**Background**

Small packing rooms and mail-order shops still open and tape cartons by hand. They buy their machines from a catalogue, without a fitter or a programmer. They need an automatic carton case erector that takes flat slotted cartons, opens them, folds the bottom flaps and tapes the bottom seam. We expect to build 120 a year.

**Goals**

- At least 8 cartons a minute, through an eight-hour day.
- Any carton from 300 x 200 x 200 mm to 450 x 350 x 350 mm (length, width, height).
- Flat blanks of up to 0.8 kg and about 6 mm thick. One filling holds 100 of them, 800 N in all.
- One person changes the size in 15 minutes, with nothing more than a hexagon key.
- Tape runs at least 40 mm up both ends of the carton.

**Constraints**

- Floor space: 3.1 x 2.3 m, everything included.
- Cartons leave at 560 mm above the floor, onto the customer's packing conveyor.
- Tape: 48 mm wide, on a 76 mm core.
- Supply: 220 V single phase, about 430 W. Air at 6 bar from a small compressor, 200 NL/min at most.
- A hand pallet truck moves it. Its forks are 85 mm high when lowered, and 500 kg is the limit.
- Moving parts are out of reach to ISO 13857. Opening a door or pressing the emergency stop removes all drive power and air.
- Indoors, dry, with card dust.
- Works cost under €9,000.

We have a general machine shop with cutting, forming, welding, machining, coating and assembly. Regular suppliers do castings, mouldings, extrusions, gears, springs, plating and heat treatment, and the usual trade houses supply drives, pneumatics and controls.

The designer's answer:

## What the carton asks for

Folded flat, a blank is as wide as length plus width: 500 to 800 mm. Its bottom flaps hang half the carton's width below the deck, and its top edge stands at height plus half the width, 300 to 525 mm above it. The magazine, top guide and belts must therefore all adjust. Eight cartons a minute leaves 7.5 s for a cycle; I plan 6.7 s.

## Layout

Blanks enter from the front, across the line. An arm draws one in and opens it. A carriage takes it left over the folders, and two belts carry it over the tape head.

| Choice | Taken | Alternative | Why the alternative loses |
|---|---|---|---|
| Magazine | 25° slope at the front | In line with the exit | Its metre of stack would make 2.76 m of length about 3.8 m; the limit is 3.1 m |
| Feed | Gravity | Driven chain | One more motor and drive to pay for |
| Pick motion | Parallelogram arm | Guided rod cylinder, 476 mm stroke | Behind cups that rest 590 mm from the front, its stroke and end caps would pass the back of the 1,050 mm frame |
| Carriage drive | Servo ball screw | 40 mm air cylinder | The stations change with carton length, and it would use about 73 NL/min more |
| Folders and wing | Air cylinders, end to end | Servos | Cost: five more drives |
| Size setting | Handwheels | Motors | About 190 turns go from the smallest carton asked for to the largest, a few minutes' work |

The slope's tangent is 0.47. Card on stainless rails should slide at that, but dusty card needs a test.

## Drawing and opening the blank

Two links of 400 mm swing through up to 82° and keep the cups square to the stack. The cups are 96 mm across because card leaks: at only 0.1 bar of vacuum one still pulls π/4 x 96² x 0.01 = 72 N, against 8 N of blank.

The head and outer hubs weigh about 17 kg. Swinging them in 0.95 s takes about 6.3 rad/s², so 17 x 0.4² x 6.3 = 17 N·m. The 50 mm cylinder retracts with 990 N on a 59 mm crank. At its worst angle, at home, that is 42 N·m before friction. Threaded shock absorbers end both strokes; the front one is reset when the carton's width changes.

The main link is 40 x 80 x 2 mm tube. The 17 kg are centred up to about 460 mm from the fixed pin. If this link carried them alone, they would bend it with 77 N·m, only 8 MPa. Each hub has two 6004 bearings with centres 118 mm apart.

A hinged wing folds the next panel square. If it shut before the arm came back it would crush the blank, so a slotted check link lets it follow the arm at any speed.

## Moving to the folding station

The servo gives 2π x 0.64 N·m / 10 mm = 400 N, rated at 360 N after losses and 630 N at peak. A 450 mm carton moves up to 243 mm in 0.55 s. With a top speed of 500 mm/s that needs 7.8 m/s², or about 470 N for 60 kg. The peak leaves 160 N for friction and for spinning up the motor and screw; the time is to be tested. Two size 20 profile rails carry the carriage on milled beds, shimmed because the welded frame isn't flat enough.

## Folding without a half-way stop

Each folder and the wing has a 25 x 50 mm cylinder on a 32 to 35 mm crank. The length is chosen so that the full stroke gives the full angle, and the cushioned cylinder ends are the stops. At its ends a major folder has 5.8 N·m, or 29 N at its rod, 203 mm out.

Thin paddles raise the end flaps. The major flaps then turn in part-way and hold them, leaving a slot through which the 3 mm paddles drop. A fixed plough with a 7 mm slot shuts the bottom as the carton moves on. The rear paddle rides on the carriage, so it follows the carton's length.

## Belts and tape

Side belts leave the bottom seam free. Each 90 W gearmotor gives 11 N·m on a 50 mm radius, 220 N, at 0.3 m/s. One screw with left and right threads closes both belts about the centre line, 8 mm a turn. A pusher takes the carton off the cups and into the belts.

The tape arms are tied together and sprung. A sprung hood covers the knife until a carton pushes it aside.

## Magazine lift

Blanks and magazine weigh about 1,230 N. On Tr20 x 4 screws that takes 1,230 x 9 mm x 0.2 = 2.2 N·m, or 54 N on a handle 41 mm out; I expect about 60 N with the chain's friction. The screws are self-locking, so they need no brake. A chain ties the two columns together.

## Pieces and processes at 120 a year

No part earns a mould or die, which also protects the cost target.

| Pieces | Material | Process and what it asks |
|---|---|---|
| Frame | S235 tube, mostly 60 x 60 x 2.5 | Sawn, drilled, welded, powder coated; shims take up weld error |
| Guards, door, covers, cabinet | DC01, 1.2 to 1.5 mm | Laser and brake; open flanges |
| Arm, carriage, brackets | S235 | Laser, saw, turn, weld |
| Blank rails, folder levers, paddles | 304 | Laser, brake, weld; bare, since card would rub paint off |
| Belt carriers, bearing plates, shoes | 6061-T6 | Milled from plate |
| Pulleys, small rollers | 6061-T6 | Turned; keyways broached in the drive pulleys |
| Pins, drive shafts | C45 | Turned; keyways milled in the drive shafts |
| Screw, pivot and slide bushes | Phosphor bronze | Turned, pressed in |
| Knife | O1 | Cut, hardened, ground |

Bought: cylinders, servo axis, gearmotors, belts, bearings, profile rails, lead screws, cups, valves and controls.

## Wiring and air

One valve island sits on the cabinet's front and one rides on the carriage, so only one 8 mm hose and one 9 mm cable pass through the energy chain. The emergency stop and door switch drop a safety relay. It opens the motor contactors, removes servo torque and dumps the air. No valve has a closed centre, so no pressure stays trapped.

## Assembly and service

Weld and coat the frame. Fit the transfer cylinder and bulkhead, then the gap slide, bed, belt units and tape head. The cabinet, rails, carriage and pick unit follow, then the magazine, top guide, console, guards and door. The cabinet's lids come off from outside, and the bed's near flange is notched for threading tape.

## Check against the brief

- **Output:** 6.7 s planned, 9 a minute between refills; whether 8 remain over the day, with the stops for blanks and tape, is to be tested with card.
- **Carton sizes:** the settings cover them; folding at the extremes is to be tested. Belts open 150 to 400 mm and the magazine takes blanks 350 to 870 mm wide.
- **Blank and stack:** room met, with 845 mm for 600 mm of blanks. Feeding 800 N of them is to be tested.
- **Size change:** met on tools. Four M8 screws lock the pick unit and need a 6 mm key. The front shock absorber must be reset as that unit moves, and a lock nut on it would need a spanner. A slit lug holds it instead, clamped by an M8 socket screw, so that the same key frees it. It then turns by hand, 22 / 1.5 = 15 turns at most, and at least 20 mm of it stands out behind the lug to be gripped. The 15 minutes are to be timed.
- **Tape legs:** to be tested.
- **Floor space:** 2.76 x 2.01 m so far, with the air unit and full belt take-up; to be checked with the guarding still to be added.
- **Exit height:** met, 560 mm.
- **Tape roll:** met, 48 mm on a 76.2 mm core.
- **Power:** estimated 430 W at 220 V; to be measured.
- **Air:** cylinders about 55 and ejector 60 NL/min. With tubes and leakage I estimate 160; to be measured.
- **Pallet truck:** height met under the frame's tubes, 130 mm for forks of 85 mm. The bulkhead hangs lower, to 78 mm, so the forks must go in from the back, clear of it and of the cylinders on it. Mass is estimated at 400 kg without the added guarding; to be weighed with it.
- **Reach to ISO 13857:** missed. The bay is open above the magazine and on top, and the exit end is open. The middle post has threaded holes for a light curtain, but none is fitted. The 40 mm guard openings admit fingers, so distances behind them need checking too. Guards must cover the top, the magazine with the bay's front, and the belts and tape head outside the frame, each with a lid switched like the door, for resetting the arm, refilling and changing tape; these, and smaller holes in the present guards, must be sized from the standard's distances. At the exit an arm reaches at least 0.85 m in and only 0.34 m of floor is left past the belts, so a light curtain that lets only cartons through must guard the mouth, its distance checked against the measured stopping time. The guards have 0.29 m of depth left, add mass and cost, and stop the machine for each refill, which may take 100 x (7.5 - 6.7) = 80 s.
- **Stop function:** provided in the circuit; to be tested.
- **Card dust:** the runner blocks have wipers and the radial ball bearings are sealed. The lead screws' thrust bearings are only greased, but turn only by hand. The cabinet lids have open 5 mm vent slots. These need filter mats, and the heat inside must then be worked out.
- **Cost:** not costed, so the €9,000 isn't shown. Pieces, added guarding and assembly must be priced before release. Gravity feed, a single servo, hand settings and the absence of tooling serve it.

The top guide hangs from one corner to leave the carton's path free. I estimate that its far end springs 6 to 8 mm per 100 N, so nobody should lean on it. The guard to be added over the belts must keep people off it.

The model that follows doesn't have the added guarding yet. It must have it before release.

design.py (build123d, millimetres) builds the pieces and their assembly, and ends with product, the parts list, where each made piece names the folder of its shop programs. Its other words: bodies: what moves as one, the first standing still; joins: how the copies of a body hold; joints: a tree, each at 0 in the pose drawn; stops: copies that meet at the end of a range; loops: pins that close a linkage; couples: gears, screws, belts and cables; springs: their two ends; cables: drawn only; order: each copy with the way it comes from, and how far; show: about six seconds of the product at work; carries: the load of its use; yearly: how many are made in a year; spec: the ratings, loads, sizes and flows of such a product; drives: what moves each axis; tools: tool points with their payload. Part 1 of 8:

FILE: design.py
"""Automatic carton case erector: gravity magazine, parallelogram pick arm, flap folders, side belts and a bottom tape head."""

from contextlib import contextmanager
from math import acos, atan2, cos, degrees, hypot, radians, sin, sqrt, tan

from build123d import *


def polar(radius, angle, about=(0, 0)):
    return about[0] + radius * cos(radians(angle)), about[1] + radius * sin(radians(angle))


def grid(us, vs):
    return [(u, v) for u in us for v in vs]


def pair(spacing, middle=0):
    return middle - spacing / 2, middle + spacing / 2


# ---- Screws and fits
CLEAR = {3: 3.4, 4: 4.5, 5: 5.5, 6: 6.6, 8: 9, 10: 11, 12: 13}  # clearance holes, ISO 273
PITCH = {3: 0.5, 4: 0.7, 5: 0.8, 6: 1, 8: 1.25, 10: 1.5, 12: 1.75, 16: 2}
SUNK = {3: 6.8, 4: 9, 5: 11.2, 6: 13.5, 8: 18, 10: 22.4}  # countersinks for ISO 10642
CLINCH_HOLE = {5: 6.4, 6: 8.7}
RIVET_HOLE, RIVET_LENGTH, RIVET_GRIP = {4: 6, 5: 7, 6: 9}, {4: 9, 5: 10.5, 6: 12}, 2.5  # blind rivet nuts, as set
SHOULDER_HEAD, SHOULDER_THREAD = {8: (13, 5.5), 10: (16, 7), 12: (18, 9), 16: (24, 11)}, {8: (6, 11), 10: (8, 13), 12: (10, 16), 16: (12, 18)}  # shoulder screws ISO 7379
RUN, PRESS, END_PLAY, LEAD_IN = 0.05, 0.04, 0.1, 0.5
CLOSING = 0.05  # what a running bore loses as it is pressed in or on, or as its pin is plated
SEAT_FIT, JOURNAL_FIT, KEY_FIT = 0.02, 0.01, 0.03  # interference of a ball bearing's rings, N7 and k5, and of a key, P9
ACCESS = 14  # holes that let a screw's head through to the far wall of a tube
FLOAT_HOLE, LARGE_WASHER, WASHER_RECESS = 11, (17, 3), (24, 10)  # an M6 screw on a large, thick washer finds a welded tube within 2.5

# ---- Guides and lead screws, shared by the hand-set slides
SHAFT = 25
BUSHING_D, BUSHING_LENGTH, BUSHING_FLANGE, BUSHING_FLANGE_T, BUSHING_PITCH = 40, 112, 62, 8, 36  # LMF25LUU
COLLAR_D, COLLAR_T, DIMPLE_D, DIMPLE_FLOOR = 41, 16, 6.2, 10.4  # a collar's screw stands in a dimple drilled in the shaft
SCREW_D, LEAD, JOURNAL = 20, 4, 15  # Tr20 x 4; the journal lies under the thread's root
THRUST_D, THRUST_T, THRUST_FLOAT = 28, 9, 0.5  # an upright screw stands on a thrust ball bearing 51102, and floats under its upper bush
NUT_D, NUT_LENGTH, NUT_FLANGE_T, NUT_PITCH = 28, 32, 8, 40
BUSH_D, BUSH_LENGTH, BUSH_FLANGE, BUSH_FLANGE_T = 22, 12, 28, 3
THRUST_SEAT = BUSH_FLANGE_T + THRUST_T
HUB_SCREW = 8  # set screw of a handwheel or sprocket, from the hub's face

# ---- Crank drive of the wing and the four folders: ISO 6432 cylinder 25 x 50
LEVER_T, LEVER_GAP = 10, 4
PIVOT, PIVOT_LENGTH, PIVOT_BUSH_D = 12, 20, 18
EYE_PIN, EYE_WIDTH, TAIL_SHOULDER = 8, 15.8, 16  # the tail eye
CRANK_PIN, ROD_EYE_WIDTH, ROD_EYE_SHANK, EYE_REACH = 10, 13.8, 48, 25  # rod eye ISO 8139 M10 x 1.25, with its lock nut
CRANK_WASHER = 1.6  # under the crank pin's shoulder; it also keeps the thread's tip 2.6 off the bracket
EYE_LEVEL = LEVER_GAP + LEVER_T + CRANK_WASHER + EYE_REACH - ROD_EYE_WIDTH / 2 - END_PLAY
EYE_POST = EYE_LEVEL - TAIL_SHOULDER / 2
MINI_BORE, MINI_STROKE, MINI_PISTON, MINI_PORTS, MINI_REEDS = 25, 50, 45, (25, 120), (40, 86)
MINI_SHUT = 104 + MINI_STROKE + ROD_EYE_SHANK  # from eye to eye


def crank(swing):
    """The crank that the whole stroke turns through that angle, so that the cylinder's cushioned ends are the lever's stops."""
    return MINI_STROKE / 2 / sin(radians(swing / 2))


def tail_pin(swing, middle, way):
    """It lies on the chord of the crank pin's arc, that way from it; middle is the crank's angle at half stroke. The rod eye's thread trims the working end."""
    return polar(MINI_SHUT + MINI_STROKE / 2, middle + 90 * way, polar(crank(swing) * cos(radians(swing / 2)), middle))


# ---- Frame
LENGTH, DEPTH, BASE, TOP = 1980, 1050, 130, 1300
TUBE, WALL, CAP = 60, 2.5, 3
SILL, LINTEL = BASE + TUBE, TOP - TUBE
MID_POST_X, MID_POST_WIDTH = 665, 90
POST_SCREW_X, POST_SCREW_Z = pair(38), pair(30, 718)  # four screws in its face, for the bracket of a light curtain
BAY_X = MID_POST_X + MID_POST_WIDTH / 2  # the forming bay begins here
BACK_POST_X, WIDE_POST_X = 1300, 1775
LEFT_X, MID_X, BAY_TUBE_X, PAN_TUBE_X, RIGHT_X = TUBE / 2, BAY_X - TUBE / 2, 1160, 1530, LENGTH - TUBE / 2  # cross tubes
FRONT_Y, BACK_Y = TUBE / 2, DEPTH - TUBE / 2
STRINGER_Y = 830
FOOT_PAD, FOOT_THREAD, FOOT_PLATE_T = 100, 16, 10
LINE_Y, DECK = 400, 560  # the cartons' centre line and the height of their bottom

# ---- Door and guards
HEXAGON, HEXAGON_PITCH, HEXAGON_ROWS, HEXAGON_TOP = 40, 47, 10, 1145
GUARD_T, GUARD_FLANGE, GUARD_GAP = 1.2, 25, 3
GUARD_PACKING = 1.6  # a washer beside each flange, or none or two, as the welded posts ask
GUARD_SCREW_Z, GUARD_SCREW_IN = (300, 715, 1130), 15
BAY_GUARD_FOOT = 595  # below it the cabinet shuts the bay, and its lids come off from outside
DOOR_X, DOOR_WIDTH, DOOR_T, DOOR_FLANGE = 340, 554, 1.5, 20
HINGE_X, HINGE_Z, HINGE_T, HINGE_SCREWS = TUBE + GUARD_GAP / 2, (305, 1120), 6, 32
HANDLE_X, HANDLE_Z, HANDLE_PITCH = 588, 877, 138
WHEEL_HOLE, BEZEL_D, BEZEL_SCREWS = 146, 172, 159
MAGNET_Y, MAGNET_T, SWITCH_Y, SWITCH_Z, SWITCH_SCREWS = 12, 20, 40, 1190, 22  # the magnet sits on flush studs, so that nothing stands in the door's gap
SERVICE_WINDOW = (760, 965, 235, 565)  # in the end guard, for the isolator and the air unit

# ---- Console
CONSOLE_X, CONSOLE_WIDTH, CONSOLE_T, CONSOLE_BASE_T = 375, 286, 1.5, 6
CONSOLE_KNEE, CONSOLE_FACE, CONSOLE_DEPTH, CONSOLE_SLOPE = 35, 272, 70, 54
CONSOLE_FOOT_SCREWS, CONSOLE_FOOT_Y = 200, 38
CONSOLE_RIB_V, CONSOLE_RIB_T, CONSOLE_RIB_SCREWS, CONSOLE_GLAND_V = (30, 258), 4, 220, 70
SCREEN_WIDTH, SCREEN_HEIGHT, SCREEN_V, SCREEN_RIM = 226, 164, 176, 6
SCREEN_DEPTH, SCREEN_SCREWS = 36, 75  # VESA 75
BUTTON_PITCH, BUTTON_V, BUTTON_HOLE = 62, 55, 22.3  # IEC 60947-5-1, 22 mm
EYE_SCREWS = 25

# ---- Transfer: carriage on two profile rails, pulled by a servo-driven screw cylinder with the face of ISO 15552 size 40
# The servo holds it at stations that are set from the screen: for a carton L long at 505 - L (narrowest) to 520 - L (widest) to pick, at 748 - L to fold, and at the end.
TRANSFER, FOLD_STATION = 500, 248
RAIL_Z, RAIL_SPACING = SILL + 35, 220  # the cylinder's axis, and the rails beside it
RAIL_Y, SUPPORT_X = pair(RAIL_SPACING, LINE_Y), (BAY_TUBE_X, PAN_TUBE_X - 10, RIGHT_X - 14)
RAIL_BED_X, RAIL_BED = (1135, 1953), (40, 30)
RAIL_SHIM = 2  # chosen from 0.5 to 4 at assembly, to lay both beds in one plane on the welded frame
TRACK_X, TRACK, TRACK_PITCH, TRACK_FLOOR = (1160, 1940), (20, 17.5), 60, 9  # ISO 12090-1, size 20
TRACK_Z = SILL + RAIL_SHIM + RAIL_BED[1]
BLOCK_X, BLOCK, BLOCK_SCREWS = (1712, 1888), (77.5, 44, 30), (36, 32)  # C = 17.7 kN; the worst block takes 550 N at rest and 1300 N at the servo's peak
BLOCK_TOP = TRACK_Z + BLOCK[2]
CARRIAGE_X, CARRIAGE_T, LUG_X, LUG_T = (1676, 1924), 10, 1685, 12
HOME_LUG_X, TRANSFER_DAMPER_Y, END_LUG_DROP = 1858, -44, 85
MAST_X, MAST, MAST_TOP = 1800, 80, 760
NOSE_X, NOSE_PLATE_T, NOSE_PLATE_SCREWS, NOSE_SCREWS, BARREL_LENGTH = BAY_TUBE_X - TUBE / 2 - 10, 10, (84, 30), 38, 605
SERVO, SERVO_LENGTH, BARREL_FOOT_SCREWS, BARREL_FOOT_T = 60, 170, 72, 6  # the motor with its coupling's housing; a foot on the bulkhead tube carries it

# ---- Energy chain to the carriage: it unrolls in a trough
DRAG_Y, DRAG_RADIUS, DRAG_SECTION, DRAG_END, DRAG_SCREWS, DRAG_FLOOR = 635, 63, (36, 24), 40, 20, 4
TROUGH_T, TROUGH_HEIGHT, TROUGH_SCREW_X, DRAG_BRACKET_T = 2, 30, RIGHT_X - 15, 5
DRAG_X, DRAG_Z = (PAN_TUBE_X, PAN_TUBE_X + TRANSFER / 2), (SILL + TROUGH_T, SILL + TROUGH_T + 2 * DRAG_RADIUS)  # the seats of its fixed and its moving end

# ---- Pusher, on the carriage: it takes the folded carton off the cups, and puts even the shortest 78 into the belts
PUSH, PUSHER_AT, PUSHER_LENGTH, PUSHER_PORTS = 250, (1607, 370, 598), 320, (10, 310)  # ISO 6432 cylinder 25 x 250, by its front face
PUSHER_NOSE, PUSHER_ROD_OUT, PUSHER_THREAD, PUSHER_BRACKET, PUSHER_BRACKET_T = 22, 50, 22, 46, 6
PAD_WIDTH, PAD_Z, PAD_T, PAD_FINGER = 120, (-50, 35), 10, 40  # the plate stands about the centre line; its finger reaches this far past it, through the wing's gap
PAD_GAP, PAD_NOTCH = (-31, 19), (12, -38)  # for the wing's lower prong at the narrowest setting, and for the raised paddle
STEADY_AT, STEADY_D, STEADY_BUSH = (-18, -38), 12, (18, 20)  # a rod beside the cylinder keeps the plate upright

# ---- Flap folders
# Every cylinder runs from end to end. The paddles, blades on the centre line, turn the minor flaps up. The rods then turn the major flaps in
# by 44 (150 wide) to 79 degrees (400 wide), so that these hold the minor ones and leave a slot of 7 or more, through which the paddles drop.
# The plough shuts the bottom as the carton is carried onto the bed.
FOLD, MINOR_FOLD, MAJOR_FOLD = 90, 94, 92
MINOR_Z, FRONT_MINOR_X, REAR_MINOR_X = 496, 737, 1605  # pivots
PADDLE_OFFSET, PADDLE_LENGTH, PADDLE_T = 58, 170, 3
MINOR_FACE, MINOR_CRANK = LEVER_GAP + LEVER_T + PADDLE_T / 2, 90 + MINOR_FOLD / 2  # the bracket's face from the centre line, and the crank at rest
MINOR_PIN, MINOR_TAIL, MINOR_SCREWS = polar(crank(MINOR_FOLD), MINOR_CRANK), tail_pin(MINOR_FOLD, 90, 1), ((-170, -14), (-208, -14))  # toward the carton, and down
MAJOR_Y, MAJOR_Z, MAJOR_ARM, MAJOR_ROD, MAJOR_ROD_LENGTH, MAJOR_TAIL = 50, 320, 203, 16, 330, tail_pin(MAJOR_FOLD, 0, -1)
PLOUGH_X, PLOUGH_SLOPE, PLOUGH_LENGTH, PLOUGH_TONGUE, PLOUGH_SLOT = 600, 17.5, 200, (118, 60), 7  # the tongue passes between the raised arms, 6 from each
PLOUGH_FLANGE, PLOUGH_SCREWS = 28, ((40, -17), (100, -17))
MAST_Y = LINE_Y + MINOR_FACE + LEVER_T + MAST / 2  # the rear folder's bracket lies on the mast
BULKHEAD_T, BULKHEAD_SCREWS = 12, ((-130, 160), (-48, 160), (48, 160), (130, 160))

# ---- Pick arm: a parallelogram of two links
PICK_X, PICK_Y, PICK_ARM, PICK_ANGLE, PICK_SWING = 1675, 365, 400, 114, 82
LINK_OFFSET = (100, 84)
TABLE_T, PICK_BASE_T, PICK_SLOT_X, PICK_SCREW_Y, NUT_BAR_T = 10, 12, (5, 230), (130, 185), 10  # it slides to line the cups up with the far belt, and four screws lock it
TABLE_X, TABLE_Y, PICK_BASE_BACK, TABLE_CLAMPS = (-30, 250), (-45, 230), 216, grid((40, 140), (-25, 210))  # the holes hold it while its slot is milled
PICK_DOWEL, PICK_DOWEL_Y = 10, (100, 202)  # two dowels in the left slot, which is milled, keep it square within 0.03 degrees
PICK_LEAD_X, PICK_LEAD_DROP, PICK_LEAD_END, PICK_WHEEL = 194, 60, 150, 80  # a lead screw under the table moves it
PICK_LUG, PICK_LUG_T, PICK_LUG_TAB, PICK_NUT_Y = 42, 10, 20, 112  # the lugs of screw and nut stand in slots by a tab
PICK_BASE_Z = MAST_TOP + TABLE_T + PICK_BASE_T
PIN, PIN_SHOULDER, PIN_COLLAR, HUB, HUB_LENGTH, HUB_SEAT = 20, 10, 26, 50, 130, (42, 12)  # bearings 6004
PIN_FOOT, PIN_SPIGOT = 44, (16, 5)
BEARING_SPACER, PIN_WAIST = (24, 20.5), 19.8  # a tube between the inner rings leads the press's force past the balls, and the pin is relieved inside it
ARM_SECTION, ARM_Z, LINK_SECTION, LINK_Z = (40, 80), 62, (30, 60), 96  # heights from the hubs' lower face
PICK_CRANK, PICK_CRANK_ANGLE, PICK_CRANK_Z, PICK_CRANK_T = 59, 228, 8, 10
PICK_TAIL, PICK_STROKE, PICK_PISTON, PICK_PORTS = (271, -30), 80, 50, (37, 142)  # compact cylinder ISO 21287 50 x 80
PICK_FLANGE, PICK_BODY, PICK_ROD_OUT, PICK_NUT, PICK_EYE_SHANK = 27, 45 + PICK_STROKE, 8, 8, 64  # swivel flange MP6 of ISO 15552, and rod eye ISO 8139 M16 x 1.5
PICK_PIN, PICK_EYE_D, PICK_EYE_WIDTH, PICK_SHOULDER = 16, 42, 21, 25
PICK_SHUT = PICK_FLANGE + PICK_BODY + PICK_ROD_OUT + PICK_NUT + PICK_EYE_SHANK  # from eye to eye
DAMPER_ALONG, DAMPER_OUT, DAMPER_LUG_T, BACK_LUG_T, BACK_LUG_FOOT, STRIKER_T = 80, 56, 12, 20, 48, 8
ADAPTER_D, ADAPTER_LENGTH, ADAPTER_PLUNGER = 18, 32, 12  # a side-load adapter takes the 9 degrees at which the link first meets the home damper
STOP_CRANK, STOP_CRANK_T, STOP_Z, STOP_OUT = 75, 12, 35, 40  # the front stop, which is screwed in by up to 22 as the unit slides forward
STOP_AIM, STOP_ROLLER, STOP_ROLLER_WIDTH = 72, 26, 13.2  # it is square to the crank at this swing; a cam follower KR26 pushes it along its axis at every other
STOP_DAMPER_Z = STOP_Z + STOP_CRANK_T / 2 + 8
STOP_LUG, STOP_SLIT, STOP_CLAMP = (28, 23), (2, 35), (BACK_LUG_T / 2, 14)  # the front lug's width and top, its slit's width and depth, and its clamp screw, about the damper's axis

# ---- Cup head: about the flange's face
HEAD_OFFSET, HEAD_Z, HEAD_PLATE_T = (184, 110), 750, 12  # the main link's pin, from the flange
HEAD_TOP = PICK_BASE_Z + 2 * PIN_SHOULDER + HUB_LENGTH - HEAD_Z
DROP_Y, DROP, STUB, FLANGE, FLANGE_T, FLANGE_SCREWS = 85, 30, 40, 96, 8, 72
CUP_PLATE_T, CUP_PLATE_X, CUP_PLATE_Z = 8, (-278, -130, 222), (-195, -50, 55)
CUPS, CUP_D, CUP_HEIGHT, CUP_STEM = ((-213, 0), (151, 0), (-25, -132), (151, -132)), 96, 22, 12
MANIFOLD_Z, MANIFOLD_SCREWS = 0, 50
WING_PIVOT, WING_Z, WING_DRAWN = (245, 0), -92, 58  # the wing's hinge is just past the plate's right edge
WING_OPEN, WING_MIDDLE = -13, 82  # it opens past flat; the crank drive is turned a little, so that a key passes the stub
WING_RANGE = [WING_OPEN - WING_DRAWN, FOLD - WING_DRAWN]
WING_TAIL, WING_CRANK = tail_pin(FOLD - WING_OPEN, WING_MIDDLE, 1), WING_MIDDLE + (FOLD + WING_OPEN) / 2
WING_FACE, WING_T, WING_SPAN, WING_HEIGHT, WING_POST = 28, 4, (15, 175), (-88, 22), 20  # its tip passes the mast at every width
WING_SCREW_X, WING_SCREW_Z = 29, (-72, -46, -20, 6)
WING_GAP, WING_GAP_X, WING_PRONG = (-45, -21), 50, 100  # the pusher passes the short lower prong

# ---- Check link: it times the wing by the arm
# From the pick on, the wing's cylinder, with its throttle open, presses the end of the link's slot against a crank under the arm's outer hub. The crank lets
# the wing shut as the arm comes back, at any speed, and frees it 6 degrees before home. At home the slot lets it open.
CHECK_CRANK, CHECK_LEVER, CHECK_FREE = (80, 40), (33, 78), 6  # each pin by radius and angle, with the arm home and the wing flat
CHECK_T, CHECK_WIDTH, CHECK_BOW, CHECK_POST, CHECK_SHOULDER = 6, 14, (14, -22), 20, 8  # the link is bowed round the cylinder's crank pin
CHECK_BUSH, CHECK_BUSH_FLANGE = (10, 7.5), (15, 1)  # one is pressed into the eye, and one rolls in the slot; their flanges carry the link
CHECK_Z = WING_Z + LEVER_GAP + LEVER_T + CHECK_SHOULDER / 2

# ---- Exit bed
BED_X, BED_WIDTH, BED_T, BED_FOOT_T = -630, 150, 3, 4
BED_SEAT, BED_FOOT_SCREWS = 436, 180
BED_NOTCH = (-285, -250, -30, 510)  # in the near flange, where the tape is threaded
BED_EYE_X, BED_EYE_Z, BED_EYE_POST = (-30, 440), 535, 12

# ---- Belt gap: one screw with a left and a right thread, between two shafts
GAP, GAP_LEAST, GAP_MOST = 380, 150, 400
GAP_X, GAP_Z, GAP_WHEEL = 285, 312, 132
GAP_SHAFTS, GAP_PLATE_T, GAP_PLATE_SCREWS, GAP_WHEEL_Y = 370, 8, (-190, -65, 65, 190), 16
GAP_SHIM = 2  # chosen from 0.5 to 4 at assembly, to suit the welded frame
GAP_SPAN = (TUBE + GAP_PLATE_T, STRINGER_Y - TUBE / 2 - GAP_SHIM - GAP_PLATE_T)
CARRIER_T, CARRIER_SCREWS = 15, (-180, -60, 60, 180)

# ---- Side belts: each unit lies about the line of its pulleys, at the belt's mid height
BELT_Z, BELT_WIDTH, BELT_T, PULLEY, PULLEY_WIDTH = 626, 108, 4, 100, 110
CROWN = 0.5  # the pulleys fall off over their outer thirds, which keeps an upright belt on them
DRIVE_X, IDLER_X = 635, -650
BELT_OFFSET = PULLEY / 2 + BELT_T
BEAM_X, BEAM_HEIGHT, BEAM_T, BEAM_FLANGE = (-518, 570), 112, 3, 90
COVER_T, COVER_OUT, COVER_RISE, COVER_SCREW_X = 1.5, 60, 12, (-370, -20, 480)
DRIVE_SCREWS, TOP_PLATE_T, BOTTOM_PLATE_T = grid((510, 550), pair(44)), 12, 15
IDLER_SCREWS, IDLER_PLATE_T, TENSION_X, RIB_T = grid((-470, -430), pair(44)), 6, -550, 6
IDLER_TAKE_UP = (-15, 25)  # in and out: a path of 2854 to 2934 for the belt of 2875, which is drawn stretched by 0.3 %
DRIVE_SHAFT, DRIVE_JOURNAL, MOTOR_SHAFT, KEY, KEY_LENGTH, PULLEY_HUB = 20, 17, 15, 6, 40, 60  # key DIN 6885 A
LOWER_SEAT, UPPER_SEAT, IDLER_SEAT, IDLER_AXLE = (40, 12), (35, 10), (47, 14), 20  # bearings 6203, 6003 and 6204
BEARING_FLOAT = 1  # the upper bearing slides in its seat, which takes up what the folded beam strays
COUPLING_KEY, COUPLING_SCREWS = (5, 20), (12, 42)
MOTOR_Z, MOTOR_OFFSET, MOTOR_SCREWS, GEARHEAD, COUPLING_Z = -156, 18, 73.6, (90, 65), -141  # 90 mm frame gearmotor

# ---- Side guides: a blade under each belt cover
# Both run out beside the carton while its flaps are folded, keep it square from the cups to the belts, and are drawn back before the next pick.
BLADE_X, BLADE_Z, BLADE_T, BLADE_STROKE, BLADE_LEAD = (115, 700), 58.5, 5, 250, (60, 12)  # it passes between the upper and the lower cups
BLADE_Y, BLADE_PLAY = (35, BELT_OFFSET - 1), 0.3  # the upper bearing plate's edge backs it
BLADE_POST, BLADE_POST_Y, BLADE_SCREWS = 50, (-4, 8), 32
BLADE_POST_X = BLADE_X[0] + BLADE_POST / 2
RODLESS, RODLESS_SLIDE, RODLESS_CAP = 35, 80, 33  # guided rodless cylinder 12 x 250, hung inside the beam
RODLESS_AT = (BLADE_POST_X, BLADE_POST_Y[1], BEAM_HEIGHT / 2 - BEAM_T - RODLESS / 2)  # the middle of its slide's face
RODLESS_CAP_X = pair(BLADE_STROKE + RODLESS_SLIDE + RODLESS_CAP, BLADE_STROKE / 2)

# ---- Tape head: about the middle of its slot in the deck
TAPE_X, HEAD_SLOT, HEAD_INSIDE, HEAD_PLATE, HEAD_HALF, HEAD_DEPTH = -336, 400, 46, 3, 266, 142
HEAD_MOUNTS, HEAD_STEADY, HEAD_SPACER = ((-250, -28), (250, -28)), (-134, -105), 12
TAPE_PIVOT, TAPE_ARM, TAPE_REST, TAPE_SWING, TAPE_CRANK = (215, -75), 175, 35, 37, 35  # the rest angle is from upright
CHEEK_Y, CHEEK_T, ARM_HUB, ROLLER, ROLLER_AXLE = 27, 5, 16, 40, 10
ARM_KNEE, ARM_CROOK, ARM_ELBOW, ARM_HOLLOW = (-50, 55), (-86, 76), (-107, 58), (-58, 28)  # cranked under the deck, so that only the rollers meet the carton
ARM_BUFFER, ARM_OVERRUN, TAPE_CRANK_END = 22, 5, 9  # the arms come to rest on a rubber sleeve on a spacer, and the spring stud's slot runs on past it
# The tape runs over the guide roller, under the one-way roller, past the wrap roller in the elbow, and up between plate and finger to the applying roller.
GUIDE_ROLLER, TENSION_ROLLER, TENSION_D, WRAP_D, WRAP_PIN = (250, -115), (20, -128), 24, 20, 8
TAB_T, TAB_PLAY, TAPE_PLATE, TAPE_PLATE_TAB, FINGER_BAR, FINGER_BAR_TAB = 4, 0.2, (-99, 96), (50, 20), (-85, 60), (14, 8)  # each by its middle, and its height and that of its tabs
LEAF_T, LEAF_RADIUS, TAPE_FINGER_WIDTH, TAPE_FINGER_TIP = 0.6, 2.5, 12, 107
KNIFE_PIVOT, KNIFE_EAR, KNIFE_BAR, KNIFE_TAIL, KNIFE_SWING, KNIFE_CHEEK_Y = (134, -95), (-109, 119), (-115, 98), 28, 17, 37
KNIFE_HEEL = (-150, 130)  # it keeps the knife down until the carton is a tape leg past the teeth
KNIFE_BOSS, KNIFE_EAR_R, KNIFE_OVERRUN = 14, 8, 3  # the spring stud's slot runs on past the rest, so that the buffers take the blow
BUFFER_ARM, BUFFER_RING, BUFFER_SPIGOT = 85, (22, 12, 10), 9  # a ring on each plate meets a cheek's upper edge: 0.3 J and 400 N each
KNIFE_WIDTH, KNIFE_HEIGHT, KNIFE_T, KNIFE_TEETH, KNIFE_SCREWS, KNIFE_BEVEL = 65, 27, 1.5, 13, 26, 20
GUARD_SWING, GUARD_EAR, GUARD_CHEEK_T, GUARD_BUSH, GUARD_PIN, GUARD_PIN_AT = 120, (70, 75), 1.5, 8, 4, (13, -40)  # the knife's guard turns about its bar; by radius and angle
HOOD_AT, HOOD_WIDTH, GUARD_WIRE, GUARD_COIL, GUARD_COILS = (21.5, 78), 18, 0.7, 9, 7
HOOD_HALF = KNIFE_CHEEK_Y - 2 * END_PLAY - GUARD_CHEEK_T
STUD, STUD_END, HOOK, ARM_ANCHOR, KNIFE_ANCHOR = 8, 67, 4.4, (-20, -112), (50, -122)
SPRING_Y, SPRING_D, SPRING_WIRE = 60, 14, 2  # 11 to 19 N at the rollers, and 13 to 21 N at the teeth
ROLL_AT, ROLL_D, TAPE_WIDTH, TAPE_CORE = (-14, -319), 184, 48, 76.2
ROLL_ARM_LEAN, ROLL_ARM_WIDTH, ROLL_ARM_T, ROLL_ARM_SCREWS = 15, 55, 6, (202, 226)
DRUM_LENGTH, DRUM_BODY, DRUM_PILOT, DRUM_RECESS, DRUM_AXLE, DRUM_STUD = 62.5, 66, 26, (26, 14), 62, (35, 15)  # the stud's length, and how far it is screwed in
BRAKE_T, BRAKE_WASHER_T, BRAKE_SPRING_D, BRAKE_WIRE, BRAKE_FITTED = 2, 2.5, 17.6, 1.6, 18  # set by the nut: 49 N here, a pull of 4 to 9 N on the tape
GRIP_WIDTH, GRIP_RING, GRIP_SCREWS, GRIP_CREST_Z, GRIP_LEAVES = 14, 29, 21, 32, 3  # its leaves hold cores of 76 to 78
TAPE_CRANK_ANGLE = 90 - TAPE_SWING / 2

# ---- Magazine: about the top of its mouth, with y running down the slope into the machine
MAGAZINE_X, MOUTH_Y, MOUTH_Z, SLOPE = 1232, 125, 374, 25
MAGAZINE_HALF, MAGAZINE_LENGTH, MAGAZINE_TUBE = 466, 1166, (30, 60)
MAGAZINE_INSIDE = MAGAZINE_HALF - MAGAZINE_TUBE[0]
RAIL_X, RAIL_T, RAIL_HEIGHT, RIGHT_RAIL_HEIGHT, RAIL_FOOT, RAIL_END, RAIL_SCREW_X = -429, 3, 58, 30, 47, 85, -405
RAIL_SHORT = 15  # the uprights end plumb, this far behind the mouth, clear of the major folder and of the blank as it is swung out
RAIL_HOLE = (-1000, 20)  # in the right rail's upright, near its upper end
BLANK_WIDTH, BLANK_LEAST, BLANK_MOST = 850, 350, 870
WIDTH_SCREW_V, WIDTH_SHAFT_V, WIDTH_Z, HANGER_T, HANGER_SCREW_V, WIDTH_WHEEL = -445, -385, -85, 10, (-455, -375), 80
HANGER_SHIM, ROD_SHIM = 2, 3  # chosen at assembly, from 0.5 to 4 and to 6, to suit the welded magazine to the width screw and the follower's rods
HANGER_X = MAGAZINE_HALF + HANGER_SHIM
WIDTH_CARRIER_X, WIDTH_CARRIER_T, STACK_EYE_V = -40, 10, -200  # the carrier, from the right rail's face

# ---- Magazine lift: two columns tied by a chain
COLUMN_X, COLUMN_WIDTH, COLUMN_DEPTH, COLUMN_T, COLUMN_TOP = 533, 80, 90, 4, 567
COLUMN_SHAFT_Y, COLUMN_SCREW_Y, COLUMN_BLOCK_Z, COLUMN_BLOCK_T, COLUMN_SCREWS = -26, -61, (165, 540), 25, 48
SHOE_Z, SHOE_T, SHOE_BUSH, CHEEK_PLATE_T = (246, 390), 40, 35, 8  # ball bushings KH2540, C0 = 2.2 kN: a full magazine puts 1.1 kN on each, and 60 N on the handle
SHOE_SHIM = 3  # chosen from 0.5 to 6 at assembly: the shims set the screws as far apart as the chain reaches, and the blocks follow in slots
LIFT = (-40, 110)
COLUMN_DIMPLE = SHOE_Z[0] + LIFT[0] - COLLAR_T / 2 - COLUMN_BLOCK_Z[0]
SPROCKET_Z, SPROCKET_TEETH, SPROCKET_TIP, CHAIN_Z, COLUMN_WHEEL = 162, 13, 21.5, (138, 150), 100  # 06B chain
CHAIN_LINKS, CHAIN_PITCH, COLUMN_SLOT = 236, 9.525, 5
COLUMN_AXIS_X = round((CHAIN_LINKS - SPROCKET_TEETH) * CHAIN_PITCH / 4)
CHAIN_GUARD_SCREWS, CHAIN_GUARD_T, CHAIN_GUARD_HALF = (-400, 0, 400), 1.5, COLUMN_X - COLUMN_WIDTH / 2 - 3
CHAIN_STRIP = (50, 6)  # both strands lie on it, on the guard's lower lip

# ---- Follower: about the spot where its plate's plane meets the slope
FOLLOWER_X, FOLLOWER_V, FOLLOWER_RODS, FOLLOWER_ROD = -302, -932, 64, 16
FOLLOWER_PLATE, FOLLOWER_T, GUSSETS, GUSSET_T, GUSSET_TOP, GUSSET_HEEL_V = (-104, 350, 110, 298), 2, 78, 6, 275, -1060
SLIDER_V, SLIDER_LENGTH, SLIDER_T, SLIDER_SCREWS, SLIDER_RISE = -1047.5, 85, 6, (60, 36), 19  # blocks SC16LUU
LATCH_PIVOT, LATCH_PIN, LATCH_PIN_D, LATCH_LIFT, LATCH_T, CATCH_V, CATCH_T = (-1035, 22), 20, 4, 15, 5, -1154, 6
LATCH_TAIL, LATCH_SPRING_D, LATCH_WIRE, LATCH_SPRING_SPAN = (28, -8), 10, 1.4, 78  # 35 N on the tail, so that the nose takes 10 N
BUFFER_T = 50
ROD_Z = -MAGAZINE_TUBE[1] / 2
SLIDER_TOP = ROD_Z + SLIDER_RISE + SLIDER_T

# ---- Top guide and blank bar
GUIDE_X, GUIDE_Y, GUIDE_Z, GUIDE_TUBE, GUIDE_WALL = (-705, 745), (155, 645), 1170, 30, 2
GUIDE_CROSS_X, PAN_T, PAN_NOSE, PAN_LIP = (-690, -120, 330, 730), 1, 8, 40  # the lip ends 12 before the cup head at the end of the transfer
BAR, BAR_X, BAR_Y, CLAMP_X = 25, (530, 1620), 152.5, (835, 1000, 1294)
CLAMP_WIDTH, CLAMP_HALF, CLAMP_SCREWS, FINGER_T = 25, 24, 37, 2
LIFT_SHAFT_X, LIFT_SCREW_X, LIFT_Y = (500, 610), 727, 100
LIFT_FOOT_Z, LIFT_HEAD_Z, LIFT_BLOCK_T, LIFT_BLOCK_Y, LIFT_PLATE_Z, LIFT_PLATE_T = 700, 1268, 30, 125, 1180, 10
SLEEVE_D, SLEEVE_Z, SLEEVE_FLANGE, SLEEVE_PITCH = 48, (-104, 60), 72, 43
SLEEVE_BUSHING = (32, 25)  # bronze, 139 apart: 360 N on each by the overhang, and 1460 N or 2.3 MPa under a 200 N lean on the far corner
LIFT_FOOT_SCREW_X, LIFT_HEAD_SCREW_X = (640, 695), (470, 555, 635)
LIFT_FOOT_Y, LIFT_FOOT_RECESS = 122, (11, 7)  # the foot and its sunk screws stay behind the blanks' plane, which the outer cup reaches over it
SCREW_BLOCK, SCREW_BLOCK_SCREW_Y, GUIDE_WHEEL = (655, 755, 30, 130, 40), (78, 114), 122
BLOCK_SHIM = 3  # chosen from 0.5 to 6 at assembly, so that the screw keeps its float in the welded frame
SCREW_BLOCK_Z = TOP + BLOCK_SHIM

# ---- Control cabinet along the back of the bay, about its lower left front corner
CABINET_X, CABINET_Y, CABINET_LENGTH, CABINET_DEPTH, CABINET_HEIGHT, CABINET_T, CABINET_LIP = 760, 750, 1190, 235, 410, 1.2, 22
CABINET_SCREW_Y, FRAME_EARTH_Y = [800, 930], 865
LID_X, LID_WIDTH, LID_SCREW_X, LID_EARTH, STRIP_WIDTH = (0, 594), 508, (25, 254, 483), (440, 90), 85  # a lid between each two back posts
PANEL_X, PANEL_Z, PANEL_T, PANEL_SCREWS = (330, 1010), (50, 370), 2, grid((350, 990), (70, 350))
DIN_Z, DIN_X, DIN_SCREW_X = (130, 290), (375, 965), (390, 950)  # rails EN 60715, 35 x 7.5
LEFT_GLANDS, FRONT_GLANDS = grid((45, 85, 125, 165), (60, 120)), ((40, 150), (800, 45))
ISOLATOR_AT, MAINS_AT, AIR_GLAND_AT, AIR_UNIT_AT, AIR_UNIT_SCREWS = (60, 310), (150, 320), (45, 130), (135, 200), 40  # on the right end
EARTH_AT, PLUG_AT = (1080, 200), (2090, 960)
EARTH_WASHER_T, EARTH_NUT_T, LUG_TONGUE, LUG_REACH, EARTH_CLAMP = 0.7, 5.2, 0.8, 18, 6.2  # one nut holds each stud, and a second its one lug
VALVE_PITCH, FRAME_VALVES, FRAME_ISLAND, CARRIAGE_VALVES, CARRIAGE_ISLAND = 20, 5, (100, 55), 5, (1810, 375)
EJECTOR_Z, EJECTOR_SCREWS = 660, 44

# name: rail, place along it, width, height, depth
DEVICES = {"Breaker": (1, 430, 36, 82, 70), "Power supply": (1, 490, 40, 125, 113), "Servo drive": (1, 558, 42, 150, 135), "Controller": (1, 680, 150, 90, 83),
           "Safety relay": (1, 785, 23, 99, 114), "Contactor": (1, (845, 915), 45, 120, 86), "Terminal strip": (0, (570, 840), 200, 50, 46), "Earth terminals": (0, 705, 62, 50, 46),
           "Fuse terminals": (0, 450, 16, 60, 50)}


# ==== Features

X, Y, Z = Vector(1, 0, 0), Vector(0, 1, 0), Vector(0, 0, 1)
WAY = {"x": X, "y": Y, "z": Z}
CUT = Mode.SUBTRACT
CENTRE = [(0, 0)]


def point(axis, spot, level):
    """A spot of a sketch square to the axis, at that level: (y, z) for x, (x, z) for y, (x, y) for z."""
    u, v = spot
    return Vector({"x": (level, u, v), "y": (u, level, v), "z": (u, v, level)}[axis])


def face_of(corners):
    """A face from corners that are each a point, or the start, middle and end of an arc."""
    edges = []
    for this, following in zip(corners, corners[1:] + corners[:1]):
        if len(this) == 3:
            edges.append(Edge.make_three_point_arc(*this))
        if (following[0] - this[-1]).length > 1e-6:
            edges.append(Edge.make_line(this[-1], following[0]))
    return Face(Wire(edges))


def outline(*corners):
    """A sketch through corners (u, v) or (u, v, radius)."""
    spots, shaped = [Vector(*c[:2]) for c in corners], []
    for k, corner in enumerate(corners):
        here = spots[k]
        if len(corner) < 3 or not corner[2]:
            shaped.append([here])
            continue
        back, on = (spots[k - 1] - here).normalized(), (spots[(k + 1) % len(spots)] - here).normalized()
        half, radius = acos(back.dot(on)) / 2, corner[2]
        middle = here + (back + on).normalized() * (radius / sin(half) - radius)
        shaped.append([here + back * (radius / tan(half)), middle, here + on * (radius / tan(half))])
    return face_of(shaped)


def rectangle(u0, u1, v0, v1, radius=0):
    return outline((u0, v0, radius), (u1, v0, radius), (u1, v1, radius), (u0, v1, radius))


def centred(width, height, radius=0):
    return rectangle(*pair(width), *pair(height), radius)


def disc(diameter, spot=(0, 0)):
    return Face(Wire.make_circle(diameter / 2, Plane(origin=(*spot, 0))))


def polygon(radius, sides, spot=(0, 0)):
    return outline(*[polar(radius, 360 / sides * k, spot) for k in range(sides)])


def wrapped(*circles):
    """The outline of a band laid anticlockwise round circles (u, v, radius); a negative radius bends it inward."""
    normals, shaped = [], []
    for (u0, v0, r0), (u1, v1, r1) in zip(circles, circles[1:] + circles[:1]):
        normals.append(degrees(atan2(v1 - v0, u1 - u0) - acos((r0 - r1) / hypot(u1 - u0, v1 - v0))))
    for k, (u, v, radius) in enumerate(circles):
        turn = (normals[k] - normals[k - 1]) % 360 - 360 * (radius < 0)
        shaped.append([Vector(polar(radius, normals[k - 1] + turn * part, (u, v))) for part in (0, 0.5, 1)])
    return face_of(shaped)


def arc_slot(about, radius, start, end, width):
    """A slot along an arc, anticlockwise from one angle to the other."""
    first, last = polar(radius, start, about), polar(radius, end, about)
    along = lambda r, angles: [Vector(polar(r, a, about)) for a in angles]
    cap = lambda spot, angle: [Vector(polar(width / 2, angle + a, spot)) for a in (0, 90, 180)]
    angles = (start, (start + end) / 2, end)
    return face_of([along(radius + width / 2, angles), cap(last, end), along(radius - width / 2, angles[::-1]), cap(first, start + 180)])


def folded(path, thickness, radius=None):
    """The section of a folded sheet: one face follows the path, and the metal lies to its left."""
    radius, spots, near, far = radius or thickness, [Vector(*p) for p in path], [], []
    ways = [(b - a).normalized() for a, b in zip(spots, spots[1:])]
    for spot, before, after in zip(spots, ways[:1] + ways, ways + ways[-1:]):
        other = spot + Z.cross(before + after) * (thickness / (1 + before.dot(after)))
        turn = before.cross(after).Z
        radii = (0, 0) if abs(turn) < 1e-9 else (radius + thickness, radius) if turn > 0 else (radius, radius + thickness)
        near.append((spot.X, spot.Y, radii[0]))
        far.append((other.X, other.Y, radii[1]))
    return outline(*near, *far[::-1])


def extruded(sketch, axis, start, end, mode=Mode.ADD):
    """Extrudes a sketch along an axis, from one level to another."""
    plane = Plane(point(axis, (0, 0), start), Y if axis == "x" else X, -Y if axis == "y" else WAY[axis])
    extrude(plane * sketch, abs(end - start), dir=WAY[axis] * (1 if end > start else -1), mode=mode)


def revolved(*corners, mode=Mode.ADD):
    """Revolves a profile (radius, z) or (radius, z, chamfer) about z."""
    spots, profile = [Vector(*c[:2]) for c in corners], []
    for k, corner in enumerate(corners):
        sides = (spots[k - 1], spots[(k + 1) % len(spots)])
        profile += [[spots[k] + (s - spots[k]).normalized() * corner[2]] for s in sides] if len(corner) > 2 else [[spots[k]]]
    revolve(Plane.XZ * face_of(profile), Axis.Z, mode=mode)


def holes(diameter, spots, axis, start, end, sink=0):
    """Holes from one level to another; sink is the diameter of a 90 degree countersink or lead-in at the start."""
    mouths = [Plane(point(axis, spot, start), z_dir=WAY[axis] * (1 if end > start else -1)) for spot in spots]
    add([Solid.make_cylinder(diameter / 2, abs(end - start), mouth) for mouth in mouths], mode=CUT)
    if sink:
        add([Solid.make_cone(sink / 2, diameter / 2, (sink - diameter) / 2, mouth) for mouth in mouths], mode=CUT)


def seats(diameter, spots, axis, start, end):
    """Reamed or bored holes, with a lead-in at the start."""
    holes(diameter, spots, axis, start, end, diameter + 2 * LEAD_IN)


def slots(width, spots, along, axis, start, end):
    """Slots along u, which let the screw at each spot move between two offsets."""
    for u, v in spots:
        extruded(wrapped(*[(u + offset, v, width / 2) for offset in along]), axis, start, end, CUT)


def floating_holes(spots, top, bottom):
    """Wide holes down through a bar, each with a recess for a large washer and its screw's head."""
    holes(FLOAT_HOLE, spots, "z", top, bottom)
    holes(WASHER_RECESS[0], spots, "z", top, top - WASHER_RECESS[1])


def box_section(width, height, wall):
    return centred(width, height, wall + 2) - centred(width - 2 * wall, height - 2 * wall, 2)


def sleeve(outside, inside, length):
    """A turned tube along z, with its ends broken."""
    with BuildPart() as part:
        revolved((inside / 2, 0), (outside / 2, 0, 0.3), (outside / 2, length, 0.3), (inside / 2, length))
    return part.part


def round_bar(diameter, length, thread=0, depth=0):
    """A chamfered bar along z, with a tapped hole in each end if a thread is given."""
    with BuildPart() as part:
        revolved((0, 0), (diameter / 2, 0, LEAD_IN), (diameter / 2, length, LEAD_IN), (0, length))
        if thread:
            holes(thread, CENTRE, "z", 0, depth)
            holes(thread, CENTRE, "z", length, length - depth)
    return part.part


def lead_screw(length, tail, head, play=END_PLAY):
    """A trapezoidal screw between two shoulders, z = 0 and length, with a journal beyond each; a long journal has a flat for a hub."""
    radius = (JOURNAL - RUN) / 2
    with BuildPart() as part:
        revolved((0, -tail), (radius, -tail, LEAD_IN), (radius, play), (SCREW_D / 2, play), (SCREW_D / 2, length - play),
                 (radius, length - play), (radius, length + head, LEAD_IN), (0, length + head))
        for reach, end, inward in ((tail, -tail, 1), (head, length + head, -1)):
            if reach > 40:
                extruded(rectangle(JOURNAL / 2 - 1, JOURNAL, -JOURNAL, JOURNAL), "z", end, end + 30 * inward, CUT)
    return part.part


def upright_screw(foot, floor, ceiling, top):
    """A lead screw from foot to top, about its shoulder on the thrust bearing; floor and ceiling are the faces of its two blocks."""
    low, high = floor + THRUST_SEAT, ceiling - BUSH_FLANGE_T - THRUST_FLOAT
    return lead_screw(high - low, low - foot, top - high, 0)


def bushing_holes(spots, axis, start, end):
    """The seat and four tapped holes of a flanged ball bushing."""
    holes(BUSHING_D + 0.3, spots, axis, start, end)
    holes(5, [s for u, v in spots for s in grid(pair(BUSHING_PITCH, u), pair(BUSHING_PITCH, v))], axis, start, end)


def nut_holes(spot, angle, axis, start, end):
    """The seat and two tapped holes of a lead screw's nut."""
    holes(NUT_D + 0.4, [spot], axis, start, end)
    holes(5, [polar(NUT_PITCH / 2, angle + a, spot) for a in (0, 180)], axis, start, end)


def handwheel(diameter, rim, handle):
    """A dished handwheel along z from its hub's face, with a handle on the +x side."""
    edge = diameter / 2
    with BuildPart() as part:
        revolve(Plane.XZ * outline((JOURNAL / 2, 0), (17, 0, 1), (17, 16, 2), (edge, 22, 8), (edge, 22 + rim, 7), (edge - 17, 22 + rim, 7),
                                   (edge - 19, 27, 2), (17, 27, 2), (15, 33, 2), (JOURNAL / 2, 33)), Axis.Z)
        with Locations((edge - 9, 0, 20 + rim)):
            Cylinder(6, 12, align=(Align.CENTER, Align.CENTER, Align.MIN))
        with Locations((edge - 9, 0, 27 + rim)):
            Cone(7, 9, handle, align=(Align.CENTER, Align.CENTER, Align.MIN))
        fillet(part.edges().sort_by(Axis.Z)[-1], 5)
        holes(6, [(0, HUB_SCREW)], "x", 18, 0)
    return part.part


def screw(kind, size, length):
    """A standard screw; its origin is the face that bears on the work, and the shank points to -z."""
    r = size / 2
    key = {3: 2.5, 4: 3, 5: 4, 6: 5, 8: 6, 10: 8}[size] * (1 if kind == "Cap screw" else 0.5 if kind == "Set screw" else 0.7)
    wide, high = {"Cap screw": ({3: 5.5, 4: 7, 5: 8.5, 6: 10, 8: 13, 10: 16}[size], size), "Countersunk screw": (2.24 * size, 0),
                  "Button screw": ((1.9 if size < 6 else 1.75) * size, 0.55 * size), "Set screw": (size, 0), "Hexagon bolt": (1.625 * size, 0.66 * size)}[kind]
    head = {"Cap screw": [(r, 0), (wide / 2, 0), (wide / 2, high, 0.1 * size)], "Countersunk screw": [(r, r - wide / 2), (wide / 2, 0)],
            "Button screw": [(r, 0), (wide / 2, 0), (wide / 2, 0.15 * high), (0.38 * wide, 0.65 * high), (0.24 * wide, high)]}.get(kind, [(r, 0)])
    with BuildPart() as part:
        revolved((0, -length), (r, -length, 0.1 * size), *head, (0, 0 if kind == "Hexagon bolt" else high))
        if kind == "Hexagon bolt":
            extruded(polygon(wide / sqrt(3), 6), "z", 0, high)
        else:
            extruded(polygon(key / sqrt(3), 6), "z", high, high - 0.4 * size, CUT)
    return part.part


def shoulder_screw(diameter, length):
    """The shoulder stands on z = 0 and the thread points to -z."""
    (head, high), (thread, reach) = SHOULDER_HEAD[diameter], SHOULDER_THREAD[diameter]
    r, top = (diameter - RUN) / 2, length + high
    with BuildPart() as part:
        revolved((0, -reach), (thread / 2, -reach, LEAD_IN), (thread / 2, 0), (r, 0), (r, length), (head / 2, length), (head / 2, top, LEAD_IN), (0, top))
        extruded(polygon(diameter / 2 / sqrt(3), 6), "z", top, top - 4, CUT)
    return part.part

def rivet_nut(size):
    """Flush with its wall at z = 0."""
    outside, length = (RIVET_HOLE[size] + PRESS) / 2, RIVET_LENGTH[size]
    with BuildPart() as part:
        revolved((CLEAR[size] / 2, 0), (outside, 0), (outside, -length, 0.3), (size / 2, -length), (size / 2, -RIVET_GRIP), (CLEAR[size] / 2, -RIVET_GRIP))
    return part.part


def keyway(width, length, floor, level):
    """A closed keyway on the +x side of a shaft along z."""
    extruded(wrapped(*[(0, end, width / 2) for end in pair(length - width, level)]), "x", floor, floor + 10, CUT)


def dimpled_shaft(length, levels, thread=0):
    """A guide shaft with a dimple for the screw of each stop collar."""
    with BuildPart() as part:
        add(round_bar(SHAFT, length, thread, 16))
        holes(DIMPLE_D, grid([0], levels), "x", SHAFT / 2, DIMPLE_FLOOR)
        add([Solid.make_cone(DIMPLE_D / 2, 0, 0.3 * DIMPLE_D, Plane((DIMPLE_FLOOR, 0, level), z_dir=-X)) for level in levels], mode=CUT)
    return part.part


def hexagon_nut(thread, across, height):
    with BuildPart() as part:
        extruded(polygon(across / sqrt(3), 6) - disc(thread), "z", 0, height)
    return part.part


def ball_bearing(bore, outside, width, ring):
    """The inner or the outer ring of a sealed ball bearing, standing on z = 0."""
    split = bore + 0.32 * (outside - bore)
    return sleeve(split, bore, width) if ring == "inner" else sleeve(outside, split + 0.2, width)


def piston_rod(bore, rod, length, pin, width, shank):
    """Piston and rod along x, ending at the origin in an eye."""
    with BuildPart() as part:
        extruded(disc(bore - 0.1), "x", -length, 10 - length)
        extruded(disc(rod), "x", 10 - length, -pin)
        extruded(polygon(0.5 * rod + 3, 6), "x", -shank, -pin - 4)
        extruded(disc(2 * pin + 8), "z", *pair(width))
        holes(pin, CENTRE, "z", *pair(2 * width))
    return part.part


def frame_tube(axis, start, end, width=TUBE):
    extruded(box_section(width, TUBE, WALL), axis, start, end)


def wall_holes(diameter, spots, axis, face):
    """Holes through one wall of a tube, from the face at that level."""
    holes(diameter, spots, axis, face, face - (WALL + 1) * (1 if face > 0 else -1))


def guard_screws(foot):
    return [z for z in GUARD_SCREW_Z if z > foot]


def rivet_nuts(piece):
    """Thread, spots, axis and face of the rivet nuts in the walls of a tube or beam, in its own frame."""
    half, low = TUBE / 2, BASE + TUBE / 2
    on_top = lambda ys, x=0: (6, grid([x], ys), "z", half)
    for_guard = lambda side, foot, axis="x", width=TUBE: (6, grid([half - GUARD_SCREW_IN], guard_screws(foot)), axis, side * width / 2)
    gap_plate = grid([GAP_X + u for u in GAP_PLATE_SCREWS], [0])
    belt_beam = [(6, DRIVE_SCREWS + IDLER_SCREWS, "z", face) for face in pair(BEAM_HEIGHT)] + [(5, cover_screws(), "z", BEAM_HEIGHT / 2)]
    magazine_beam = [(4, [(RAIL_SCREW_X, 0)], "z", MAGAZINE_TUBE[1] / 2)]
    return {
        "Front base rail": [(6, gap_plate, "y", half), (6, grid([MAGAZINE_X + u for u in CHAIN_GUARD_SCREWS], [0]), "z", half)],
        "Bulkhead tube": [(6, [(LINE_Y + u, z - low) for u, z in BULKHEAD_SCREWS], "x", half), on_top(pair(BARREL_FOOT_SCREWS, LINE_Y))],
        "Bay tube": [on_top([*RAIL_Y, *CABINET_SCREW_Y]), (6, nose_plate_screws(LINE_Y, 0), "x", -half)],
        "Pan tube": [on_top([*CABINET_SCREW_Y, FRAME_EARTH_Y]), on_top(RAIL_Y, SUPPORT_X[1] - PAN_TUBE_X), (5, grid(pair(DRAG_SCREWS), [DRAG_Y]), "z", half)],
        "End tube": [on_top(RAIL_Y, SUPPORT_X[2] - RIGHT_X), (5, [(TROUGH_SCREW_X - RIGHT_X, DRAG_Y)], "z", half)],
        "Bed tube": [on_top(pair(BED_FOOT_SCREWS, LINE_Y))],
        "Top mid tube": [on_top(SCREW_BLOCK_SCREW_Y)],
        "Stringer": [(6, gap_plate, "y", -half)],
        "Hinge post": [(5, [(x - LEFT_X, z) for x, z in door_hinge_screws(-1)], "y", -half)],
        "Guard post": [for_guard(1, SILL)],
        "Back post": [for_guard(side, BAY_GUARD_FOOT) for side in (-1, 1)],
        "Corner post": [for_guard(-1, BAY_GUARD_FOOT), for_guard(-1, SILL, "y")],
        "Back mid post": [for_guard(-1, SILL, width=MID_POST_WIDTH), for_guard(1, BAY_GUARD_FOOT, width=MID_POST_WIDTH)],
        "Front mid post": [(6, grid([x - MID_POST_X for x in LIFT_FOOT_SCREW_X], [LIFT_FOOT_Z + LIFT_BLOCK_T / 2]), "y", half),
                           (4, grid([SWITCH_Y - FRONT_Y], pair(SWITCH_SCREWS, SWITCH_Z)), "x", -MID_POST_WIDTH / 2), (5, grid(POST_SCREW_X, POST_SCREW_Z), "y", -half)],
        "Front top rail": [(6, grid(LIFT_HEAD_SCREW_X, [LIFT_HEAD_Z + LIFT_BLOCK_T / 2 - LINTEL - half]), "y", half)],
        "Mast": [(6, [(REAR_MINOR_X - u - MAST_X, MINOR_Z - v) for u, v in MINOR_SCREWS], "y", -MAST / 2), (4, grid(pair(EJECTOR_SCREWS), [EJECTOR_Z]), "y", -MAST / 2)],
        "Near belt beam": belt_beam,
        "Far belt beam": belt_beam,
        "Magazine side": [(6, grid(HANGER_SCREW_V, [0]), "x", face) for face in pair(MAGAZINE_TUBE[0])],
        "Mouth beam": magazine_beam,
        "Rear beam": magazine_beam,
    }.get(piece, [])


def rivet_holes(piece):
    for size, spots, axis, face in rivet_nuts(piece):
        wall_holes(RIVET_HOLE[size], spots, axis, face)


def perforated_tray(width, columns, thickness, flange, foot=SILL):
    """A guard that faces -y at y = 0, folded back on all four sides, with a field of hexagons in its upper half."""
    low, high, corner = foot + GUARD_GAP, LINTEL - GUARD_GAP, 2 * thickness + 0.5
    extruded(folded([(-width / 2, flange), (-width / 2, 0), (width / 2, 0), (width / 2, flange)], thickness), "z", low + corner, high - corner)
    extruded(folded([(flange, high), (0, high), (0, low), (flange, low)], thickness), "x", corner - width / 2, width / 2 - corner)
    field = [((c - (columns - 1) / 2) * HEXAGON_PITCH * cos(radians(30)), HEXAGON_TOP - HEXAGON_PITCH * (r + c % 2 / 2)) for c in range(columns) for r in range(HEXAGON_ROWS)]
    extruded(Sketch([polygon(HEXAGON / sqrt(3), 6, spot) for spot in field]), "y", -1, thickness + 1, CUT)


def guard(opening, columns, foot=SILL):
    perforated_tray(opening - 2 * GUARD_PACKING, columns, GUARD_T, GUARD_FLANGE, foot)
    for side in (-1, 1):
        holes(CLEAR[6], grid([GUARD_SCREW_IN], guard_screws(foot)), "x", side * opening / 2, side * (opening / 2 - 3))


def hinge_leaf(knuckles):
    """A leaf on the +x side of its pin, which is the z axis; it lies on y = HINGE_T."""
    extruded(rectangle(HINGE_T + 0.5, 25, -25, 25, 2), "y", 0, HINGE_T)
    for low, high in knuckles:
        extruded(disc(2 * HINGE_T), "z", low, high)
        extruded(rectangle(0, HINGE_T + 3, 0, HINGE_T), "z", low, high)
    holes(CLEAR[5], grid([HINGE_SCREWS / 2], pair(HINGE_SCREWS)), "y", 0, HINGE_T, SUNK[5])


def on_console(v, depth):
    """The (y, z) of a spot v up the console's face and that deep behind it."""
    return polar(depth, CONSOLE_SLOPE - 90, polar(v, CONSOLE_SLOPE, (0, CONSOLE_KNEE)))


def gap_travel():
    """How far each belt, and with the far one the pick unit, moves out from where it is drawn."""
    return [(GAP_LEAST - GAP) / 2, (GAP_MOST - GAP) / 2]


def nose_plate_screws(y, z):
    return grid(pair(NOSE_PLATE_SCREWS[0], y), pair(NOSE_PLATE_SCREWS[1], z))


def damper_lug(drop, thickness=DAMPER_LUG_T, foot=36):
    """About a shock absorber's axis, x."""
    with BuildPart() as part:
        extruded(outline((-foot / 2, -drop), (foot / 2, -drop), (18, 18, 12), (-18, 18, 12)), "x", 0, thickness)
        holes(14, CENTRE, "x", 0, thickness)
    return part.part


def belt_beam():
    """The near beam: its web backs the belt on the +y side. The side guide's post runs in the slot, which also lets a key at the carrier's screws."""
    half, face = BEAM_HEIGHT / 2, PULLEY / 2 - 0.5
    extruded(folded([(face - BEAM_FLANGE, -half), (face, -half), (face, half), (face - BEAM_FLANGE, half)], BEAM_T), "x", *BEAM_X)
    holes(CLEAR[6], grid([GAP_X + u for u in CARRIER_SCREWS], [0]), "z", -half, 0)
    extruded(rectangle(*pair(CARRIER_SCREWS[-1] - CARRIER_SCREWS[0] + ACCESS, GAP_X), -ACCESS / 2, BLADE_POST_Y[1] + 2, 6), "z", 0, half, CUT)
    holes(CLEAR[5], rodless_screws(), "z", 0, half)
    slots(ACCESS, rodless_screws()[1:], pair(20), "z", -half, 0)  # for its tubes
    rivet_holes("Near belt beam")


def rodless_screws(toward=1):
    return grid([RODLESS_AT[0] + x for x in RODLESS_CAP_X], [toward * (RODLESS_AT[1] + RODLESS / 2)])


def rodless_rail(play=0):
    """The section of the rail that the rodless cylinder's slide grips, from the slide's face."""
    half = [(12 - play, 9 + play), (16 + play, 9 + play), (16 + play, 5 + play), (20, 5 + play)]
    return outline(*half, *[(y, -z) for y, z in half[::-1]])


def cover_screws():
    return grid(COVER_SCREW_X, pair(44))


def belt_cover():
    """The near cover: it hides the belt's return run on the -y side. Its corner follows the drive pulley, so that a carton meets the belt first."""
    top, r = BEAM_HEIGHT / 2 + COVER_RISE + COVER_T, PULLEY / 2
    extruded(folded([(r, top), (-COVER_OUT, top), (-COVER_OUT, -BELT_WIDTH / 2)], COVER_T), "x", IDLER_X - BELT_OFFSET - 2, DRIVE_X + r)
    extruded(rectangle(DRIVE_X, DRIVE_X + r, 0, r) - disc(PULLEY, (DRIVE_X, 0)), "z", top, top - COVER_T, CUT)
    holes(CLEAR[5], cover_screws(), "z", top, top - COVER_T)
    holes(12, [(IDLER_X - 15, -38)], "y", -COVER_OUT, COVER_T - COVER_OUT)


def pulley_rim():
    half, r = PULLEY_WIDTH / 2, PULLEY / 2
    return (r - CROWN, -half, 1), (r, -18), (r, 18), (r - CROWN, half, 1)


def drive_keyways():
    """Width, length, floor and level, for the pulley and for the coupling."""
    return (KEY - KEY_FIT, KEY_LENGTH, DRIVE_SHAFT / 2 - 3.5, 0), (COUPLING_KEY[0] - KEY_FIT, COUPLING_KEY[1], MOTOR_SHAFT / 2 - 3, COUPLING_Z + COUPLING_SCREWS[1])


def parallel_key(width, length, floor=0, level=0):
    extruded(wrapped(*[(0, end, width / 2) for end in pair(length - width, level)]), "x", floor, floor + width)


def gap_collars():
    """From the centre line to the inner face of the collars that end the narrowest and the widest setting."""
    flange = BELT_OFFSET + CARRIER_T / 2 + BUSHING_FLANGE_T
    return GAP_LEAST / 2 + flange - BUSHING_LENGTH - COLLAR_T, GAP_MOST / 2 + flange


def gap_dimples():
    return [LINE_Y - GAP_SPAN[0] + side * (reach + COLLAR_T / 2) for side in (-1, 1) for reach in gap_collars()]


def bed_eye_screws():
    return [s for x in BED_EYE_X for s in grid(pair(EYE_SCREWS, x), [BED_EYE_Z])]


def on_plough(u, v):
    """The (x, z) of a spot u down the plough and v above its face."""
    return polar(v, 90 - PLOUGH_SLOPE, polar(u, -PLOUGH_SLOPE, (PLOUGH_X, DECK)))


def motor_screws():
    return grid(pair(MOTOR_SCREWS, -MOTOR_OFFSET), pair(MOTOR_SCREWS))


def drive_screws():
    return [(x - DRIVE_X, y) for x, y in DRIVE_SCREWS]


def roller_spot():
    return polar(TAPE_ARM, 90 + TAPE_REST)


def link_pins():
    """The applying arm's upper crank and the buffing arm's lower one, which the crossed link ties together."""
    lower = polar(TAPE_CRANK, TAPE_CRANK_ANGLE + 180, TAPE_PIVOT)
    return polar(TAPE_CRANK, TAPE_CRANK_ANGLE, TAPE_PIVOT), (-lower[0], lower[1])


def knife_tail():
    return polar(KNIFE_TAIL, 270, KNIFE_PIVOT)


def knife_buffer():
    normal = degrees(atan2(*KNIFE_EAR[::-1]) - acos((KNIFE_BOSS - KNIFE_EAR_R) / hypot(*KNIFE_EAR)))
    return polar(BUFFER_ARM, normal + 90, polar(KNIFE_BOSS + BUFFER_RING[0] / 2, normal, KNIFE_PIVOT))
